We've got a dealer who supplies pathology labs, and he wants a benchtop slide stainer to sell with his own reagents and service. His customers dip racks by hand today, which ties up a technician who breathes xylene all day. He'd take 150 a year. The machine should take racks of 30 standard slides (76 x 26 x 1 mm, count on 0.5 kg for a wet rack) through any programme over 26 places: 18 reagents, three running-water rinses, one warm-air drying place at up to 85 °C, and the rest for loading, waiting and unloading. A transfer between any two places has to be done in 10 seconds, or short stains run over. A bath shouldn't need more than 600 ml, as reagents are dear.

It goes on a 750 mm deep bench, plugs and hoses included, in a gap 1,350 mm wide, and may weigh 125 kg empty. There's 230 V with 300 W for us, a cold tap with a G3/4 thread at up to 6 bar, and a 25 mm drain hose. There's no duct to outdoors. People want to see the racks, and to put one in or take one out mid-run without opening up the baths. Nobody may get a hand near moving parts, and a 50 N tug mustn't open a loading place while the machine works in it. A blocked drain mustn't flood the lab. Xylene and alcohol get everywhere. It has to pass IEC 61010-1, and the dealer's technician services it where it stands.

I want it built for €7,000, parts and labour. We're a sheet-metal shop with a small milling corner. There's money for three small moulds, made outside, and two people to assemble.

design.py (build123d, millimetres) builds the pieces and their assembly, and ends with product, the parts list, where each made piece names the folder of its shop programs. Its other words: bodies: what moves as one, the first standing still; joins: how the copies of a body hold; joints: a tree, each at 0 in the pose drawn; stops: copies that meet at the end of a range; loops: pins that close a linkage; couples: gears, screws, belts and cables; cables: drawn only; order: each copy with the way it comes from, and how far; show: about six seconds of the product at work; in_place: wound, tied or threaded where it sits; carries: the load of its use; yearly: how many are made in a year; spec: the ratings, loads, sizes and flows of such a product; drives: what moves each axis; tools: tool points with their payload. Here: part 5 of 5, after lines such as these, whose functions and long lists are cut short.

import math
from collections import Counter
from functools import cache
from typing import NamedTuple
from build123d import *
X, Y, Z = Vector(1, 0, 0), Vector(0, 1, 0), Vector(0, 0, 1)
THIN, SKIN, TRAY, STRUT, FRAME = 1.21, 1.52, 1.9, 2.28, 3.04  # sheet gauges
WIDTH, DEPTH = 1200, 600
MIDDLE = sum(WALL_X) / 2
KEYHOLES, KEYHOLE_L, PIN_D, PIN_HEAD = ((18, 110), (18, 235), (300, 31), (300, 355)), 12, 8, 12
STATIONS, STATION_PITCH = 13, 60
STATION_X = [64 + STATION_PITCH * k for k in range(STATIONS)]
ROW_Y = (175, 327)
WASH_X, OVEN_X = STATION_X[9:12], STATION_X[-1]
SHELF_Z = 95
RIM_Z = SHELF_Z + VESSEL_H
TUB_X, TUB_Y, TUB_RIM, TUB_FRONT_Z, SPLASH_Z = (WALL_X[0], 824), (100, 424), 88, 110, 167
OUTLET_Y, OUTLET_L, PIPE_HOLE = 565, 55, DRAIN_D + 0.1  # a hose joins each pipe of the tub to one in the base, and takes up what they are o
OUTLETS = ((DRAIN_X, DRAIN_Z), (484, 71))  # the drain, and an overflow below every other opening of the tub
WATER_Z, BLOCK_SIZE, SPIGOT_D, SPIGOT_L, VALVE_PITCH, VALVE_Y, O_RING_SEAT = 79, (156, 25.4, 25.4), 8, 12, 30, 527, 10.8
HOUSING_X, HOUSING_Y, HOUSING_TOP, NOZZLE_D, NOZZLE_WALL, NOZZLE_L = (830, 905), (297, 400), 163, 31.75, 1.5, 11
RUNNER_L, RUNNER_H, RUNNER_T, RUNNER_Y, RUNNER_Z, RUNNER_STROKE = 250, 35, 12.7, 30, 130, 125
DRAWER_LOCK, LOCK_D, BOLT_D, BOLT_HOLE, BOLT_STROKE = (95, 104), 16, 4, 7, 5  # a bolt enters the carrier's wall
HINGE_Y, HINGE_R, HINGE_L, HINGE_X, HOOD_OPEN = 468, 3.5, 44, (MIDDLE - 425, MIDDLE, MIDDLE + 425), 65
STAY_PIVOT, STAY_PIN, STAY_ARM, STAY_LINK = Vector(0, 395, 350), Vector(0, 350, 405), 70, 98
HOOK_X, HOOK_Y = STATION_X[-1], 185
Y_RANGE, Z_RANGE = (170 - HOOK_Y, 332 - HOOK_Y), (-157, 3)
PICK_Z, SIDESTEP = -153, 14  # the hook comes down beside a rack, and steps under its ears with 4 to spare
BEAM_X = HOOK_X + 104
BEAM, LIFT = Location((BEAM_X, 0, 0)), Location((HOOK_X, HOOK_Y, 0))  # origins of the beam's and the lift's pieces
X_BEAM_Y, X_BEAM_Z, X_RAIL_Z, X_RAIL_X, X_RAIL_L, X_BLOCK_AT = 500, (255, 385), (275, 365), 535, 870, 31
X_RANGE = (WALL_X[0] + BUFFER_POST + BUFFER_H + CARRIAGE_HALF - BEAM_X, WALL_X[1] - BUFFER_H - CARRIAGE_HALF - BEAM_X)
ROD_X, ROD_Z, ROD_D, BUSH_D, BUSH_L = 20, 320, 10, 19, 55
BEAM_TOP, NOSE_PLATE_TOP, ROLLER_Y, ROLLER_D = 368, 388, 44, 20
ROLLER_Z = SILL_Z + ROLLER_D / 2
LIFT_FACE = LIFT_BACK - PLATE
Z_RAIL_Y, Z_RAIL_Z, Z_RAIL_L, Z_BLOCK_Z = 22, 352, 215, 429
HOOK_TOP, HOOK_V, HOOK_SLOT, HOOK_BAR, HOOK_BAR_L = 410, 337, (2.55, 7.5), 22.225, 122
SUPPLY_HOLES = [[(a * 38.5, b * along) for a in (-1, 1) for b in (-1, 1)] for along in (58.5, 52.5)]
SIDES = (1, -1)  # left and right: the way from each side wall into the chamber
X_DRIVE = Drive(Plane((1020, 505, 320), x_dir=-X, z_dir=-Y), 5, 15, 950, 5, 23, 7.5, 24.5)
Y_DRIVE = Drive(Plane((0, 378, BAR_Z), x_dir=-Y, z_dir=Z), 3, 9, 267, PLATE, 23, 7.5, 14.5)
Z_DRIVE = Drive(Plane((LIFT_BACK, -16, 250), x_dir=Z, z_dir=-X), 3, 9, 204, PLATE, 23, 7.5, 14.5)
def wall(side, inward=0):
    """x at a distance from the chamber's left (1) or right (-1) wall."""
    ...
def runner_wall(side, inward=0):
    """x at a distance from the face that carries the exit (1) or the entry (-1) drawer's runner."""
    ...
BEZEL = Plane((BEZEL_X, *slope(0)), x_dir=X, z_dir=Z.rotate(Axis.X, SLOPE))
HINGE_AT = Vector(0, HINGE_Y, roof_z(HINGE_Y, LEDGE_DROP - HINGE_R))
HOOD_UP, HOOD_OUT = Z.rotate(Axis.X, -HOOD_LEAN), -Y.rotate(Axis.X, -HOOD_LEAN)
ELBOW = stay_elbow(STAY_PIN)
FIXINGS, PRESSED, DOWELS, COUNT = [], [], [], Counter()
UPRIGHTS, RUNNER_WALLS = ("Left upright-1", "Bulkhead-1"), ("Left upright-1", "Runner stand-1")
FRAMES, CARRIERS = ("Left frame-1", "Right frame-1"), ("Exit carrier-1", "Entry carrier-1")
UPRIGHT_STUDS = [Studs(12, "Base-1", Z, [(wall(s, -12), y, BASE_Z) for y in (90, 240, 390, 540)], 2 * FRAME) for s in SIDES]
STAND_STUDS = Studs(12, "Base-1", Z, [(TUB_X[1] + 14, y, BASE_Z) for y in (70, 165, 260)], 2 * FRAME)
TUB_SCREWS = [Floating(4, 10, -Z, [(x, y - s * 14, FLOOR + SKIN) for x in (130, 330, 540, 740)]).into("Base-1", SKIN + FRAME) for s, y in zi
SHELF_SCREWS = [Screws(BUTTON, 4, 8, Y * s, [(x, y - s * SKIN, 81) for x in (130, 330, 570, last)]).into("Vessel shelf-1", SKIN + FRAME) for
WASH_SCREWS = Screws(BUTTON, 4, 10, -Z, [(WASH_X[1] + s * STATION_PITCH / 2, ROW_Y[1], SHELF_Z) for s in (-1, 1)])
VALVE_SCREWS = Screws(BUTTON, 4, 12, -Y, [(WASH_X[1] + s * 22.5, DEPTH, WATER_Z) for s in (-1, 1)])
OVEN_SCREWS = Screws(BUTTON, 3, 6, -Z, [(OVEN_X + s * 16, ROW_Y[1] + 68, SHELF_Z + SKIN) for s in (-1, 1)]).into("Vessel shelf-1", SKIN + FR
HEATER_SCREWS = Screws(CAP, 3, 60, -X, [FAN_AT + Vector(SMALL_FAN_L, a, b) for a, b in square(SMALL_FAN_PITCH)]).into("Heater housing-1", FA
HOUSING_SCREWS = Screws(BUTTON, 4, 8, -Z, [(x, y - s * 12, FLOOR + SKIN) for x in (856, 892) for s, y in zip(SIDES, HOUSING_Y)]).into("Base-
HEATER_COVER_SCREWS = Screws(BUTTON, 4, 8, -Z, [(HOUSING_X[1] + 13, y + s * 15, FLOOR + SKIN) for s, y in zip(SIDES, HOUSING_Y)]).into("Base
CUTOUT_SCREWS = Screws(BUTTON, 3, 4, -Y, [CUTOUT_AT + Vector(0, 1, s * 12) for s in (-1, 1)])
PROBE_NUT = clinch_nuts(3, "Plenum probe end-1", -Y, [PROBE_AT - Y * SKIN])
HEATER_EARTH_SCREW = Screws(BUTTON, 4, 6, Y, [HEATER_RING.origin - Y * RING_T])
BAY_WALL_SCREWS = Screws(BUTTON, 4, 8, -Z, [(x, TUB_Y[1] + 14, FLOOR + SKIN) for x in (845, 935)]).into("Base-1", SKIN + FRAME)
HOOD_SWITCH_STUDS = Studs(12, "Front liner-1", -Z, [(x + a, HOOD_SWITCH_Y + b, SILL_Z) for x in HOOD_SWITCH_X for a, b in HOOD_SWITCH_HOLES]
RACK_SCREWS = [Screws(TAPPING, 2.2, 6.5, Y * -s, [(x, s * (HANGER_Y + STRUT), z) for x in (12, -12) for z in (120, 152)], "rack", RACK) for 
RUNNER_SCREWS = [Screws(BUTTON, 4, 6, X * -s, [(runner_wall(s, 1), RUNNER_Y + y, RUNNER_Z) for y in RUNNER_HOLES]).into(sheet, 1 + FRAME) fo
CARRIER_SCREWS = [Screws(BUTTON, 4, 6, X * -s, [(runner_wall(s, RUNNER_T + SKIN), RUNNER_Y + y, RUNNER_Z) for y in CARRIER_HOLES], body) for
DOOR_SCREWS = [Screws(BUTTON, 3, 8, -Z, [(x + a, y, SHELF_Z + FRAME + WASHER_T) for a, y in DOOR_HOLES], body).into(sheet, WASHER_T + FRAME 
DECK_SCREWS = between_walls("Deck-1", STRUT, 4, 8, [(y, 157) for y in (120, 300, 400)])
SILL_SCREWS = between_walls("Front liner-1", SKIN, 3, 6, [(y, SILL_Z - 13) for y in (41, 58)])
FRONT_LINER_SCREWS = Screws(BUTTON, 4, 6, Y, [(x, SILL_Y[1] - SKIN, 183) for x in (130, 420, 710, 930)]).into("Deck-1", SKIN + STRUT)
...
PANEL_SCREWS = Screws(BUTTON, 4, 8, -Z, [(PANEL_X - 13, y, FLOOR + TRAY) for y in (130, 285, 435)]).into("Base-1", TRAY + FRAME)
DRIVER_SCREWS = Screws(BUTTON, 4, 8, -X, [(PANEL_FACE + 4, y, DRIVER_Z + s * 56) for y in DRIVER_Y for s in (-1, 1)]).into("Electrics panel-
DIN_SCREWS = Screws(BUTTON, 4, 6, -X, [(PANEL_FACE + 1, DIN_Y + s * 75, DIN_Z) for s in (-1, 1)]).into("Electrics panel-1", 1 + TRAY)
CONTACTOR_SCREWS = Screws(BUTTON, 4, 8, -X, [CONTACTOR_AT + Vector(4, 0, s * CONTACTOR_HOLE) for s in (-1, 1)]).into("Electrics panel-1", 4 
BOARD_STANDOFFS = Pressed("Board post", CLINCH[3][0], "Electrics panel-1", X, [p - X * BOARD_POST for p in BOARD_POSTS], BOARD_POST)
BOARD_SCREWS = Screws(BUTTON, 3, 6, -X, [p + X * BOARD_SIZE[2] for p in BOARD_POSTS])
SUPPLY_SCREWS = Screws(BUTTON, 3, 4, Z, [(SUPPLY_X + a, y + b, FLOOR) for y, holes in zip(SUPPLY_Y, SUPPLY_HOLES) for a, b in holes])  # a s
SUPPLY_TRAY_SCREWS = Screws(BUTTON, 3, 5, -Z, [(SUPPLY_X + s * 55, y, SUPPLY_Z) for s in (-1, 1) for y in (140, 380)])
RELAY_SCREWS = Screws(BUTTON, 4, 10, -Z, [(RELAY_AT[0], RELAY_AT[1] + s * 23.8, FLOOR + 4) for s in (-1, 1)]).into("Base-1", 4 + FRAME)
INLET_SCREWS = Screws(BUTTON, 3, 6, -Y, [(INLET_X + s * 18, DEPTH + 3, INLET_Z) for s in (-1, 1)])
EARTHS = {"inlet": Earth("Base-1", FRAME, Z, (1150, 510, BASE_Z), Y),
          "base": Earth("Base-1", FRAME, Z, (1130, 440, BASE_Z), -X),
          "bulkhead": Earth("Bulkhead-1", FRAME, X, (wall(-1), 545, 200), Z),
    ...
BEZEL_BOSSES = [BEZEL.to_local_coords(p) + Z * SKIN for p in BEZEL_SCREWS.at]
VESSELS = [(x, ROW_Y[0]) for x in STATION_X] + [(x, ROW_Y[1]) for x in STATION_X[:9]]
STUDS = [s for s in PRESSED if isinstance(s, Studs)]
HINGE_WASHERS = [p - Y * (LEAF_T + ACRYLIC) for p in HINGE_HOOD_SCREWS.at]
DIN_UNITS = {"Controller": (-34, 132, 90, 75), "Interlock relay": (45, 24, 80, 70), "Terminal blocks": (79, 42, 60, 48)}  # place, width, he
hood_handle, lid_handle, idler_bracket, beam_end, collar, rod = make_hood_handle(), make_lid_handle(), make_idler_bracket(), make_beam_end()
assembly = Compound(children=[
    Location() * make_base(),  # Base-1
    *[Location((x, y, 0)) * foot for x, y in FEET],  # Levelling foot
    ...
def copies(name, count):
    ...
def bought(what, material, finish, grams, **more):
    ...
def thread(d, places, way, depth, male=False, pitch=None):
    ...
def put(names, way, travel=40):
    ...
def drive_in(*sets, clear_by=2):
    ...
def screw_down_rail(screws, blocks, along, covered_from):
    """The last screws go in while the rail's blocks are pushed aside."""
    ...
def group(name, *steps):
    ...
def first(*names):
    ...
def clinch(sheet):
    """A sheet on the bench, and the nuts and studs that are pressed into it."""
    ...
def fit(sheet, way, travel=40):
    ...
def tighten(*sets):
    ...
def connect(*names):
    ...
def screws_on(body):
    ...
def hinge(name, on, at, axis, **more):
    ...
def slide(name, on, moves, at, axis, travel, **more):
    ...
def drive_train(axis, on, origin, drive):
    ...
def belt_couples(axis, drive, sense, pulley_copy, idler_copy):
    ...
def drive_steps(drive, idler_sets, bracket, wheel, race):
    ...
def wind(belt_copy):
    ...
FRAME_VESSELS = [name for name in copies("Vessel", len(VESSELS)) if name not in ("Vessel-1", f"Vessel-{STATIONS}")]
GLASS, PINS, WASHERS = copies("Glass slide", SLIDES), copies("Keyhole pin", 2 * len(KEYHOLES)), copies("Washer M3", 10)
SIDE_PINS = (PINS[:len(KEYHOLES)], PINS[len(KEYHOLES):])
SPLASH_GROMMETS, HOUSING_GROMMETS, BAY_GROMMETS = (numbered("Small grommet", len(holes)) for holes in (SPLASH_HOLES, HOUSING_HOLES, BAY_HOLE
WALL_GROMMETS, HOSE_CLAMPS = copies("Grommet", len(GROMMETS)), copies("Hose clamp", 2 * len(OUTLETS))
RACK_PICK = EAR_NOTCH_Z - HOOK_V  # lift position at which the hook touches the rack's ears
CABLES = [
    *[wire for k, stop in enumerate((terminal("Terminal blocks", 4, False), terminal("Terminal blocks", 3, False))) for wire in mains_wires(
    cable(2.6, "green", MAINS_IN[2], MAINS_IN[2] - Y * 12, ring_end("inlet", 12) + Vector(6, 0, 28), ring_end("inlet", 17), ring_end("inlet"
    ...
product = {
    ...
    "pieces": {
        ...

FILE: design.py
        "Motor supply": bought("enclosed power supply 230 V to 36 V, 155 W, 4.3 A", "aluminium", "aluminium", 480, threads=thread(3, [(x, y, 0) for x, y in SUPPLY_HOLES[0]], Z, 2)),
        "Control supply": bought("enclosed power supply 230 V to 24 V, 108 W, 4.5 A", "aluminium", "aluminium", 340, threads=thread(3, [(x, y, 0) for x, y in SUPPLY_HOLES[1]], Z, 2)),
        "Heater relay": bought("solid state relay 10 A, 230 V, DC control", "PBT V0", "black plastic", 90),
        "Mains inlet": bought("IEC C14 inlet with two 10 A fuses and line filter", "PA6 V0", "black plastic", 80),
        "Mains switch": bought("two-pole rocker switch 250 V 16 A, 100 A inrush, sealed front, snaps into a 22 x 30 hole", "PA6 V0", "black plastic", 20),
        "Earth terminal": bought("bare crimp ring terminal M4, 1.5 mm2", "copper", "tin", 1),
    },
    "bodies": {
        "frame": ["Base-1"],
        "beam": ["X carriage-1", "X belt anchor-1", "Tongue-1", "Beam bar-1", "Nose plate-1", "Roller race-1", "Lock nut M5-1", "Beam cover-1", "Y motor-1", "Y belt-1", "Small idler race-1", "Idler bracket-1", "Home sensor-2", "Cable clip-2",
                 "X belt keeper-1", "X chain bracket-1", "X chain end-2", "Chain shelf-1", "Y chain end-1",
                 *copies("X rail block", 4), *copies("Beam end", 2), *copies("Guide rod", 2), *copies("Stop collar", 2), *screws_on("beam")],
        "column": ["Y carriage-1", "Y belt anchor-1", "Lift plate-1", "Z rail-1", "Z motor-1", "Z belt-1", "Small idler race-2", "Idler bracket-2", "Home sensor-3", "Stop sleeve-1", "Stop sleeve-2", "Cable clip-3",
                   "Y belt keeper-1", "Y chain bracket-1", "Y chain end-2",
                   "Column cover-1", "Column cap-1", "Column cheek-1", "Motor cover-1", "Plug grommet-1", *copies("Ball bush", 2), *copies("Cover post", 3), *screws_on("column")],
        "hook": ["Z rail block-1", "Lift arm-1", "Z belt anchor-1", "Z belt keeper-1", "Hook-1", "Hook bar-1", *screws_on("hook")],
        "x pulley": ["X motor shaft-1", "X pulley-1", *screws_on("x pulley")],
        "y pulley": ["Y motor shaft-1", "Small pulley-1", *screws_on("y pulley")],
        "z pulley": ["Z motor shaft-1", "Small pulley-2", *screws_on("z pulley")],
        "x idler": ["X idler-1"],
        "y idler": ["Small idler-1"],
        "z idler": ["Small idler-2"],
        "roller": ["Roller-1"],
        "hood": ["Hood-1", *copies("Hood cheek", 2), *copies("Hood block", 2), *copies("Hood magnet", 2), *copies("Hood handle", 2), *copies("Hinge hood leaf", 3), *WASHERS[:6], *copies("Lock nut M3", 6), *copies("Stay bracket", 2), *screws_on("hood")],
        **{f"{hand} stay {part}": [f"Stay {part}-{k + 1}"] for k, hand in enumerate(("left", "right")) for part in ("arm", "link")},
        "exit runner": ["Runner middle rail-1"],
        "entry runner": ["Runner middle rail-2"],
        "exit bolt": ["Lock bolt-1"],
        "entry bolt": ["Lock bolt-2"],
        "exit drawer": ["Runner drawer rail-1", "Exit carrier-1", "Door bracket-1", "Drawer front-1", "Vessel-1", *WASHERS[6:8], *screws_on("exit drawer")],
        "entry drawer": ["Runner drawer rail-2", "Entry carrier-1", "Door bracket-2", "Drawer front-2", f"Vessel-{STATIONS}", *WASHERS[8:], *screws_on("entry drawer")],
        "rack": [*copies("Slide rack", 2), *copies("Rack hanger", 2), *GLASS, *screws_on("rack")],
    },
    "joins": [
        *[[a, b, "weld"] for a, b in (
            ("Front panel-1", "Left frame-1"), ("Front panel-1", "Right frame-1"), ("Left cap-1", "Left frame-1"), ("Column top-1", "Right frame-1"), ("Column top-1", "Front panel-1"),
            ("Inner cheek-1", "Left cap-1"), ("Inner cheek-2", "Column top-1"), ("Hood ledge-1", "Inner cheek-1"), ("Hood ledge-2", "Inner cheek-2"),
            ("Tub end-1", "Tub-1"), ("Splash wall-1", "Tub-1"), ("Drain pipe-1", "Splash wall-1"), ("Drain pipe-2", "Splash wall-1"), ("Wax tray end-1", "Wax tray-1"), ("Wax tray end-2", "Wax tray-1"),
            ("Oven heater wall-1", "Oven floor-1"), ("Oven wall-1", "Oven floor-1"), ("Oven wall-1", "Oven heater wall-1"), ("Air nozzle-1", "Heater housing-1"),
            ("Air plenum-1", "Oven heater wall-1"), *[(cap, other) for cap in ("Plenum end-1", "Plenum probe end-1") for other in ("Air plenum-1", "Oven heater wall-1")],
            ("Door post-1", "Left frame-1"), ("Outlet pipe-1", "Base-1"), ("Outlet pipe-2", "Base-1"),
            ("Filter housing-1", "Rear panel-1"), ("Door bracket-1", "Drawer front-1"), ("Door bracket-2", "Drawer front-2"),
            ("Column cap-1", "Column cover-1"), ("Column cheek-1", "Column cover-1"), ("Column cheek-1", "Column cap-1"))],
        *[[name, "Base-1", "weld"] for name in copies("Weld nut M10", 4)],
        *[[name, cover, "weld"] for names, cover in zip(SIDE_PINS, ("Left side-1", "Right side-1")) for name in names],
        *[[name, s.sheet, "press"] for s in PRESSED for name in s.copies],
        *[[name, s.holder, "press"] for s in DOWELS for name in s.copies],
        *[[name, "Hood-1", "glue"] for name in copies("Hood cheek", 2)],  # hood and cheeks are annealed at 80 C first, which their steps leave out
        *[[name, "Y carriage-1", "glue"] for name in copies("Ball bush", 2)],  # retaining compound, which sets while the rods hold them in line
        ["Filter seal-1", "Filter housing-1", "glue"],
        ["Screen gasket-1", "Touch screen-1", "glue"],
        *[[f"Hood block-{k}", other, "glue"] for k in (1, 2) for other in ("Hood-1", f"Hood cheek-{k}")],
        *[[name, "Hood-1", "glue"] for name in copies("Hood magnet", 2)],
        ["Mains switch-1", "Front panel-1", "glue"],  # sealant under its rim keeps drips out, and helps its catches
        *[[f"{hand} wall seal-1", sheet, "glue"] for hand, sheet in zip(("Left", "Right"), UPRIGHTS)],
        *[[f"Drain hose-{k}", other, "clamp"] for k in (1, 2) for other in (f"Drain pipe-{k}", f"Outlet pipe-{k}", *HOSE_CLAMPS[k - 1::2])],
        *[[f"{name}-1", "DIN rail-1", "clamp"] for name in DIN_UNITS],
        *[[name, other, "press"] for k, name in enumerate(("Outer hose-1", "Middle hose-1", "Outer hose-2")) for other in (f"Push-in fitting-{k + 1}", "Water valve-1")],
        *[[name, "Vessel shelf-1", "rests"] for name in FRAME_VESSELS + copies("Wash vessel", 3)],
        ["Vessel-1", "Exit carrier-1", "rests"],
        [f"Vessel-{STATIONS}", "Entry carrier-1", "rests"],
        ["Wax tray-1", "Oven floor-1", "rests"],
        *[["Front lid-1", f"Vessel-{k}", "rests"] for k in (2, 5, 9)],
        *[["Rear lid-1", f"Vessel-{STATIONS + k}", "rests"] for k in (1, 5, 9)],
        *[[name, comb, "rests"] for name in GLASS for comb in copies("Slide rack", 2)],
    ],
    "joints": [
        slide("x", "frame", "beam", (BEAM_X, X_BEAM_Y - 10, X_DRIVE.plane.origin.Z), X, X_RANGE),
        slide("y", "beam", "column", (BEAM_X, HOOK_Y, ROD_Z), Y, Y_RANGE),
        slide("z", "column", "hook", (HOOK_X + LIFT_FACE - 6, HOOK_Y + Z_RAIL_Y, Z_BLOCK_Z), Z, Z_RANGE, after={"y": ROW_Y[0] - HOOK_Y}),
        *drive_train("x", "frame", Location(), X_DRIVE),
        *drive_train("y", "beam", BEAM, Y_DRIVE),
        *drive_train("z", "column", LIFT, Z_DRIVE),
        hinge("roller", "beam", (BEAM_X, ROLLER_Y + TRAY + 4, ROLLER_Z), Y),
        hinge("hood", "frame", HINGE_AT + X * MIDDLE, -X, range=(0, HOOD_OPEN), holds_by=["Stay base-1", "Stay arm-1"]),
        *[hinge(f"{hand} stay arm", "frame", STAY_PIVOT + X * wall(s, 14.5), X) for s, hand in zip(SIDES, ("left", "right"))],
        *[hinge(f"{hand} stay link", f"{hand} stay arm", ELBOW + X * wall(s, 17.5), X) for s, hand in zip(SIDES, ("left", "right"))],
        *[joint for s, name in zip(SIDES, ("exit", "entry")) for joint in (
            slide(f"{name} runner", "frame", f"{name} runner", (runner_wall(s, 6), RUNNER_Y, RUNNER_Z), -Y, (0, RUNNER_STROKE)),
            slide(f"{name} drawer", f"{name} runner", f"{name} drawer", (runner_wall(s, 6), RUNNER_Y, RUNNER_Z), -Y, (0, RUNNER_STROKE)))],
        *[slide(f"{name} bolt", "frame", f"{name} bolt", (runner_wall(s), *DRAWER_LOCK), X * s, (0, BOLT_STROKE)) for s, name in zip(SIDES, ("exit", "entry"))],
        slide("rack", "frame", "rack", (OVEN_X, ROW_Y[1], RIM_Z), Z, (0, -RACK_PICK), loose=True),
    ],
    "loops": [{"between": [f"{hand} stay link", "hood"], "at": STAY_PIN + X * wall(s, 17.5), "axis": X} for s, hand in zip(SIDES, ("left", "right"))],
    "couples": [
        *belt_couples("x", X_DRIVE, -1, "X pulley-1", "X idler-1"),
        *belt_couples("y", Y_DRIVE, 1, "Small pulley-1", "Small idler-1"),
        *belt_couples("z", Z_DRIVE, -1, "Small pulley-2", "Small idler-2"),
    ],
    "stops": [
        *[{"joint": "x", "at": reach, "between": ["X carriage-1", f"Stop buffer-{k + 1}"]} for k, reach in enumerate(X_RANGE)],
        *[{"joint": "y", "at": reach, "between": ["Y carriage-1", f"Stop collar-{k + 1}"]} for k, reach in enumerate(Y_RANGE)],
        *[{"joint": "z", "at": reach, "between": ["Z rail block-1", f"Stop sleeve-{k + 1}"]} for k, reach in enumerate(Z_RANGE)],
        {"joint": "hood", "at": 0, "between": ["Hood-1", "Front liner-1"]},
        {"joint": "hood", "at": HOOD_OPEN, "between": ["Stay arm-1", "Stay base-1"]},
    ],
    # Peak: the motor's holding torque at its set current, through the gearbox at 90 %, at the pulley's pitch radius; rated: half of that, which it keeps at speed.
    "drives": [
        {"joint": "x", "by": ["X motor-1", "X motor shaft-1"], "rated": 60, "peak": 119, "speed": 300},
        {"joint": "y", "by": ["Y motor-1", "Y motor shaft-1"], "rated": 24, "peak": 49, "speed": 150},
        {"joint": "z", "by": ["Z motor-1", "Z motor shaft-1"], "rated": 24, "peak": 49, "speed": 120, "brake": True},
    ],
    "tools": [{"on": "Hook-1", "at": (HOOK_X, HOOK_Y, HOOK_V), "payload_kg": 0.5}],
    "cables": CABLES,
    # The cables go in with the parts that they reach, and have no steps of their own
    "order": [
        *clinch("Base-1"),
        put(copies("Weld nut M10", 4), Z),
        put(copies("Outlet pipe", 2), Y, 60),
        group("feet", first(*copies("Levelling foot", 4)), put(copies("Thin nut M10", 4), Z)),
        put("@feet", -Z),
        *fit("Left upright-1", Z),
        *fit("Bulkhead-1", Z),
        *fit("Runner stand-1", Z),
        *tighten(*UPRIGHT_STUDS, STAND_STUDS),
        put("Grommet-1", X, 10),
        put(WALL_GROMMETS[1:-2], X, 10),
        put("Water valve-1", -Y),
        *drive_in(VALVE_SCREWS),

        group("shelf", first("Wash block-1"), put(copies("Push-in fitting", 3), Y, 10), put(copies("O-ring", 3), Z, 10), *fit("Vessel shelf-1", Z), *drive_in(WASH_SCREWS), put("Level switch-1", -Z, 12)),
        group("tub", first("Tub-1"), put("Tub end-1", -Y), put("Splash wall-1", Y), put(copies("Drain pipe", 2), Y), put(SPLASH_GROMMETS, Y, 10), put("@shelf", Z, 130), *drive_in(*SHELF_SCREWS)),
        *[step for k in (1, 2) for step in (
            group(f"drain {k}", first(f"Drain hose-{k}"), put(HOSE_CLAMPS[k - 1], -Y), put(HOSE_CLAMPS[k + 1], Y)), put(f"@drain {k}", -Y))],
        {"put": ["@tub"], "path": [(0, -26, 0), (0, 0, 400)]},  # a gauge sets its shelf to the uprights' holes for the deck
        *drive_in(*TUB_SCREWS),
        {"put": ["Middle hose-1", *copies("Outer hose", 2)], "in_place": "threaded"},
        put(["Runner cabinet rail-1", "Runner middle rail-1", "Runner drawer rail-1"], X),
        put(["Runner cabinet rail-2", "Runner middle rail-2", "Runner drawer rail-2"], -X),
        *drive_in(*RUNNER_SCREWS, clear_by=30),
        *[step for name in CARRIERS for step in fit(name, Z, 80)],
        *drive_in(*CARRIER_SCREWS),
        group("plenum", first("Air plenum-1"), put("Plenum end-1", -Y), *fit("Plenum probe end-1", Y)),
        group("oven", first("Oven floor-1"), put("Oven heater wall-1", Z), put("Oven wall-1", Z, 110), put("@plenum", X), put("Nozzle seal-1", X, 10), put("Oven probe-1", Y)),
        put("@oven", Z),
        *drive_in(OVEN_SCREWS),
        group("heater", first("Oven heater-1"), put("Thermal cut-out-1", Y), *drive_in(CUTOUT_SCREWS), put(f"Earth terminal-{len(EARTHS) + 1}", -Y), *drive_in(HEATER_EARTH_SCREW)),
        group("housing", *clinch("Heater housing-1"), put("Air nozzle-1", -X), put(HOUSING_GROMMETS, Y, 10), *connect("heater"),
              *[put(name, X, 80) for name in ("Heater spacer-1", "@heater", "Heater spacer-2", "Oven fan-1")], *drive_in(HEATER_SCREWS), *connect("oven")),
        put("@housing", X, NOZZLE_L + 4),
        *drive_in(HOUSING_SCREWS),
        put("Heater cover-1", Z, 150),
        *drive_in(HEATER_COVER_SCREWS),
        group("bay wall", first("Bay wall-1"), put(BAY_GROMMETS, Y, 10)),
        put("@bay wall", Z, 160),
        *drive_in(BAY_WALL_SCREWS),
        *fit("Deck-1", Z, 280),
        *drive_in(*DECK_SCREWS),
        put("Proximity switch-1", -X, 20),
        put("Proximity switch-2", X, 20),
        *[put([f"Drawer lock-{k + 1}", f"Lock bolt-{k + 1}"], X * -s, 20) for k, s in enumerate(SIDES)],
        group("sill", *clinch("Front liner-1"), put(copies("Hood switch", 2), -Z, 15), *tighten(HOOD_SWITCH_STUDS)),
        put("@sill", -Y, 60),
        put(WALL_GROMMETS[-2:], X, 10),
        *drive_in(*SILL_SCREWS, FRONT_LINER_SCREWS),
        group("trough", *clinch("Cable trough-1"), put("X chain end-1", Z), *drive_in(TROUGH_CHAIN_SCREWS)),
        {"put": ["@trough"], "path": [Y * 45, Z * 260]},
        *drive_in(*TROUGH_SCREWS),
        put("Cable clip-1", Z, 20),
        *drive_in(TROUGH_CLIP_SCREW),
        group("x axis", first("X beam-1"), put(["X rail-1", "X rail block-1", "X rail block-2"], -Y), put(["X rail-2", "X rail block-3", "X rail block-4"], -Y), *screw_down_rail(X_RAIL_SCREWS, copies("X rail block", 4), X, BEAM_X - 70),
              put("Home sensor-1", -Y), *drive_in(X_SENSOR_SCREWS), *drive_steps(X_DRIVE, X_IDLER_SCREWS, "X idler bracket-1", "X idler-1", "X idler race-1")),
        put("@x axis", Z, 170),
        *drive_in(*X_BEAM_SCREWS),
        put("Buffer post-1", X, 10),
        *[put(f"Stop buffer-{k + 1}", X * s, 10) for k, s in enumerate(SIDES)],
        group("x motor", *clinch("X motor bracket-1"), put(["X motor-1", "X motor shaft-1"], Y), *drive_in(X_MOTOR_SCREWS), put("X pulley-1", -Y), *drive_in(X_PULLEY_SCREW)),
        put("@x motor", X),
        *drive_in(X_BRACKET_SCREWS),
        wind("X belt-1"),
        *drive_in(JACK_SCREW),
        put("X belt anchor-1", -Y),
        put("X belt keeper-1", -X, 45),
        group("x carriage", first("X carriage-1"), put("Tongue-1", -Y), *drive_in(TONGUE_SCREWS)),
        put("@x carriage", -Y),
        *drive_in(CARRIAGE_SCREWS, X_ANCHOR_SCREWS, clear_by=70),
        put("Cable clip-2", Z, 10),
        *drive_in(TONGUE_CLIP_SCREW),
        group("x chain", first("X chain bracket-1"), put("X chain end-2", -Z), *drive_in(X_CHAIN_SCREWS)),
        put("@x chain", -Y),
        *drive_in(CHAIN_BRACKET_SCREWS),
        *fit("Lower liner rail-1", -Y, 60),
        *fit("Upper liner rail-1", Z, 60),
        *drive_in(*LOWER_RAIL_SCREWS, *UPPER_RAIL_SCREWS),
        put(["Lower back wall-1", "Upper back wall-1"], -Y, 30),
        *drive_in(DECK_BACK_SCREWS, MAP_SCREWS, UPPER_WALL_SCREWS),
        put(["Left liner-1", "Right liner-1"], Z, 230),
        *drive_in(*SIDE_LINER_SCREWS),
        put([*copies("Vessel", len(VESSELS)), *copies("Wash vessel", 3)], Z, 110),
        group("wax tray", first("Wax tray-1"), put("Wax tray end-1", -Y), put("Wax tray end-2", Y)),
        put("@wax tray", Z, 110),
        group("rack", first("Rack hanger-1"), put(copies("Slide rack", 2), -Y), *drive_in(RACK_SCREWS[0]), put("Rack hanger-2", -Y), *drive_in(RACK_SCREWS[1]), put(GLASS, Z, 80)),
        put("@rack", Z, 110),
        group("y chain", first("Y chain bracket-1"), put("Y chain end-2", -X), *drive_in(Y_CHAIN_SCREWS)),
        group("y carriage", first("Y carriage-1"), put(copies("Ball bush", 2), Y, 62), put("Cable clip-3", Z, 10), put("@y chain", Z), *drive_in(CARRIAGE_CLIP_SCREW, Y_BRACKET_SCREWS)),
        group("hook bar", first("Hook bar-1"), put(HOOK_DOWELS.copies, -Z, 10)),
        group("motor cover", first("Motor cover-1"), put("Plug grommet-1", Y, 10)),
        group("column", first("Lift plate-1"), put(LIFT_DOWELS.copies, X, 10), put("@y carriage", X), *drive_in(LIFT_PLATE_SCREWS),
              put(["Z rail-1", "Z rail block-1"], -X), *screw_down_rail(Z_RAIL_SCREWS, ["Z rail block-1"], Z, Z_BLOCK_Z - 28), put([*copies("Stop sleeve", 2), "Home sensor-3", *copies("Cover post", 3)], -X), *drive_in(Z_STOP_SCREWS, Z_SENSOR_SCREWS),
              put(["Z motor-1", "Z motor shaft-1"], X), *drive_in(Z_MOTOR_SCREWS), put("Small pulley-2", -X), *drive_in(Z_PULLEY_SCREW), *drive_steps(Z_DRIVE, Z_IDLER_SCREWS, "Idler bracket-2", "Small idler-2", "Small idler race-2"),
              put("@motor cover", X, 70), *drive_in(MOTOR_COVER_SCREWS), wind("Z belt-1"), put("Lift arm-1", -X), *drive_in(LIFT_ARM_SCREWS),
              put("Z belt anchor-1", -X), {"put": ["Z belt keeper-1"], "path": [Z * -70, Y * 6, X * -80]}, *drive_in(Z_ANCHOR_SCREWS, Z_KEEPER_SCREWS), put("Hook-1", Z, 80), put("@hook bar", Z), *drive_in(HOOK_SCREWS)),
        group("nose", first("Nose plate-1"), put(["Roller-1", "Roller race-1"], Y), *drive_in(ROLLER_SCREW), put("Lock nut M5-1", Y, 10)),
        group("beam", first("Beam bar-1"), put(["Y motor-1", "Y motor shaft-1"], -Z), *drive_in(Y_MOTOR_SCREWS), put("Small pulley-1", Z), *drive_in(Y_PULLEY_SCREW),
              *drive_steps(Y_DRIVE, Y_IDLER_SCREWS, "Idler bracket-1", "Small idler-1", "Small idler race-1"), wind("Y belt-1"), put(BAR_DOWELS.copies, Z, 10),
              put(["Home sensor-2", *copies("Beam end", 2)], Z), *drive_in(Y_SENSOR_SCREWS, BAR_SCREWS), put("Y belt anchor-1", Z), put("Y belt keeper-1", X),
              put("@column", -X, 120), put(copies("Stop collar", 2), Z), put(copies("Guide rod", 2), -Y, 350), *drive_in(ROD_SCREWS, COLLAR_SCREWS, Y_ANCHOR_SCREWS),
              put("@nose", -Y), *drive_in(NOSE_PLATE_SCREWS)),
        {"put": ["@beam"], "path": [(0, -22, 0), (0, 0, 220)]},
        put(TONGUE_DOWELS.copies, Z, 20),
        group("chain shelf", first("Chain shelf-1"), put("Y chain end-1", X), *drive_in(SHELF_CHAIN_SCREWS)),
        put("@chain shelf", Z),
        *drive_in(HANGER_SCREWS),
        put("Beam cover-1", Z, 110),
        *drive_in(*BEAM_COVER_SCREWS),
        group("column cover", first("Column cover-1"), put("Column cap-1", Z), put("Column cheek-1", X)),
        put("@column cover", Z, 250),
        *drive_in(COLUMN_SCREWS, clear_by=50),
        group("electrics", *clinch("Electrics panel-1"), put([*copies("Stepper driver", 3), "DIN rail-1", "Drive contactor-1"], X), *drive_in(DRIVER_SCREWS, DIN_SCREWS, CONTACTOR_SCREWS),
              *[put(f"{name}-1", Y, 210) for name in DIN_UNITS], put("Interface board-1", X), *drive_in(BOARD_SCREWS)),
        group("supplies", first("Supply tray-1"), put(["Motor supply-1", "Control supply-1"], Z), *drive_in(SUPPLY_SCREWS)),
        put("@supplies", Z),
        put("Heater relay-1", Z),
        *drive_in(SUPPLY_TRAY_SCREWS, RELAY_SCREWS),
        *connect("inlet", "base", "bulkhead"),
        put("@electrics", Z),
        *drive_in(PANEL_SCREWS),
        put("Mains inlet-1", Y, 60),
        *drive_in(INLET_SCREWS),
        put(["Left wall seal-1", "Right wall seal-1"], Z),
        group("left frame", *clinch("Left frame-1"), put("Door post-1", X)),
        group("shell", first("Front panel-1"), put("@left frame", -X), *fit("Right frame-1", X), put("Left cap-1", Z), *fit("Column top-1", Z),
              {"put": copies("Inner cheek", 2), "path": [Z * -40, Y * 620]}, put("Hood ledge-1", X), put("Hood ledge-2", -X),
              *[put(name, BEZEL.z_dir) for name in ("Bezel gasket-1", "Touch screen-1", "Screen gasket-1", "Screen bezel-1")], *drive_in(BEZEL_SCREWS)),
        put("@shell", -Y, 620),
        *drive_in(*SIDE_SCREWS, FRONT_SCREWS),
        *connect("shell"),
        put("Mains switch-1", -Y),
        *[step for k in (1, 2) for step in (
            group(f"door {k}", first(f"Drawer front-{k}"), put(f"Door bracket-{k}", Y)), put(f"@door {k}", -Y, 130), put(WASHERS[4 + 2 * k:6 + 2 * k], Z, 10), *drive_in(DOOR_SCREWS[k - 1]))],
        *fit("Top strip-1", Z),
        group("rear", *clinch("Rear panel-1"), *fit("Filter housing-1", -Y), put("Extraction fan-1", -Y), *drive_in(FAN_SCREWS),
              put("Filter seal-1", Y), put("Charcoal filter-1", Y), put("Filter cover-1", Y), *drive_in(FILTER_SCREWS), *connect("rear")),
        put("@rear", Y, 70),
        *drive_in(REAR_FRAME_SCREWS, *REAR_UPRIGHT_SCREWS, REAR_STRIP_SCREWS, REAR_COLUMN_SCREWS),
        group("left side", first("Left side-1"), put(SIDE_PINS[0], X, 10)),
        group("right side", *clinch("Right side-1"), put(SIDE_PINS[1], -X, 10), *connect("side")),
        *[{"put": [name], "path": [Y * KEYHOLE_L, X * -40 * s]} for name, s in zip(("@left side", "@right side"), SIDES)],
        *drive_in(*REAR_SIDE_SCREWS),
        *[step for k, row_name in enumerate(("Front", "Rear")) for step in (
            group(f"{row_name} lid", first(f"{row_name} lid-1"), put(f"Lid handle-{k + 1}", Z), *drive_in(LID_HANDLE_SCREWS[k])), put(f"@{row_name} lid", Z))],
        *[put([f"Stay {part}-{k + 1}" for part in ("base", "arm", "link", "bracket")], X * s, 20) for k, s in enumerate(SIDES)],
        *drive_in(*STAY_BASE_SCREWS, clear_by=30),
        group("hood", first("Hood-1"), put("Hood cheek-1", -X), put("Hood cheek-2", X), put(copies("Hood block", 2), -Y), put([*copies("Hood magnet", 2), *copies("Hood handle", 2)], HOOD_OUT), *drive_in(HOOD_HANDLE_SCREWS),
              *[put([f"Hinge fixed leaf-{k}", f"Hinge hood leaf-{k}"], Y) for k in (1, 2, 3)], *drive_in(HINGE_HOOD_SCREWS), put(WASHERS[:6], -Y, 10), put(copies("Lock nut M3", 6), -Y, 10)),
        put("@hood", Z, 220),
        *drive_in(HINGE_STRIP_SCREWS, *STAY_HOOD_SCREWS),
    ],
    "show": [
        {"move": {"exit bolt": BOLT_STROKE, "entry bolt": BOLT_STROKE}, "seconds": 0.1},
        {"move": {"y": ROW_Y[1] - HOOK_Y, "x": SIDESTEP}, "seconds": 0.8},
        {"move": {"z": PICK_Z}, "seconds": 0.8},
        {"move": {"x": 0}, "seconds": 0.3},
        {"move": {"z": RACK_PICK}, "seconds": 0.2},
        *[{"move": {"z": z, "rack": z - RACK_PICK}, "seconds": seconds} for z, seconds in ((0, 0.9), (-20, 0.2), (0, 0.2), (RACK_PICK, 0.9))],
        {"move": {"z": PICK_Z}, "seconds": 0.2},
        {"move": {"x": SIDESTEP}, "seconds": 0.3},
        {"move": {"z": 0}, "seconds": 0.8},
        {"move": {"x": STATION_X[0] - HOOK_X, "y": ROW_Y[0] - HOOK_Y}, "seconds": 2},
        {"move": {"exit bolt": 0, "entry bolt": 0}, "seconds": 0.1},
        {"move": {"entry runner": RUNNER_STROKE, "entry drawer": RUNNER_STROKE, "hood": HOOD_OPEN}, "seconds": 1.2},
    ],
    "spec": {"size": [WIDTH, None, None], "grams": 110000, "volts": 230, "watts": 300, "hot": {"Oven heater-1": 130}, "mates": [["Water valve-1", "G3/4"]],
             "flows": [*[{"of": "water", "bar": 6, "in": (WASH_X[1], DEPTH + 17, WATER_Z), "out": (x, ROW_Y[1], SHELF_Z + 1), "bore": 3.5} for x in WASH_X],
                       *[{"of": "water", "bar": 0, "in": (x, TUB_Y[1], z), "out": (x, OUTLET_Y + OUTLET_L - 3, z), "bore": 20} for x, z in OUTLETS]]},
    "carries": [{"on": ["Vessel shelf-1"], "newtons": 150}],  # full vessels and racks
}
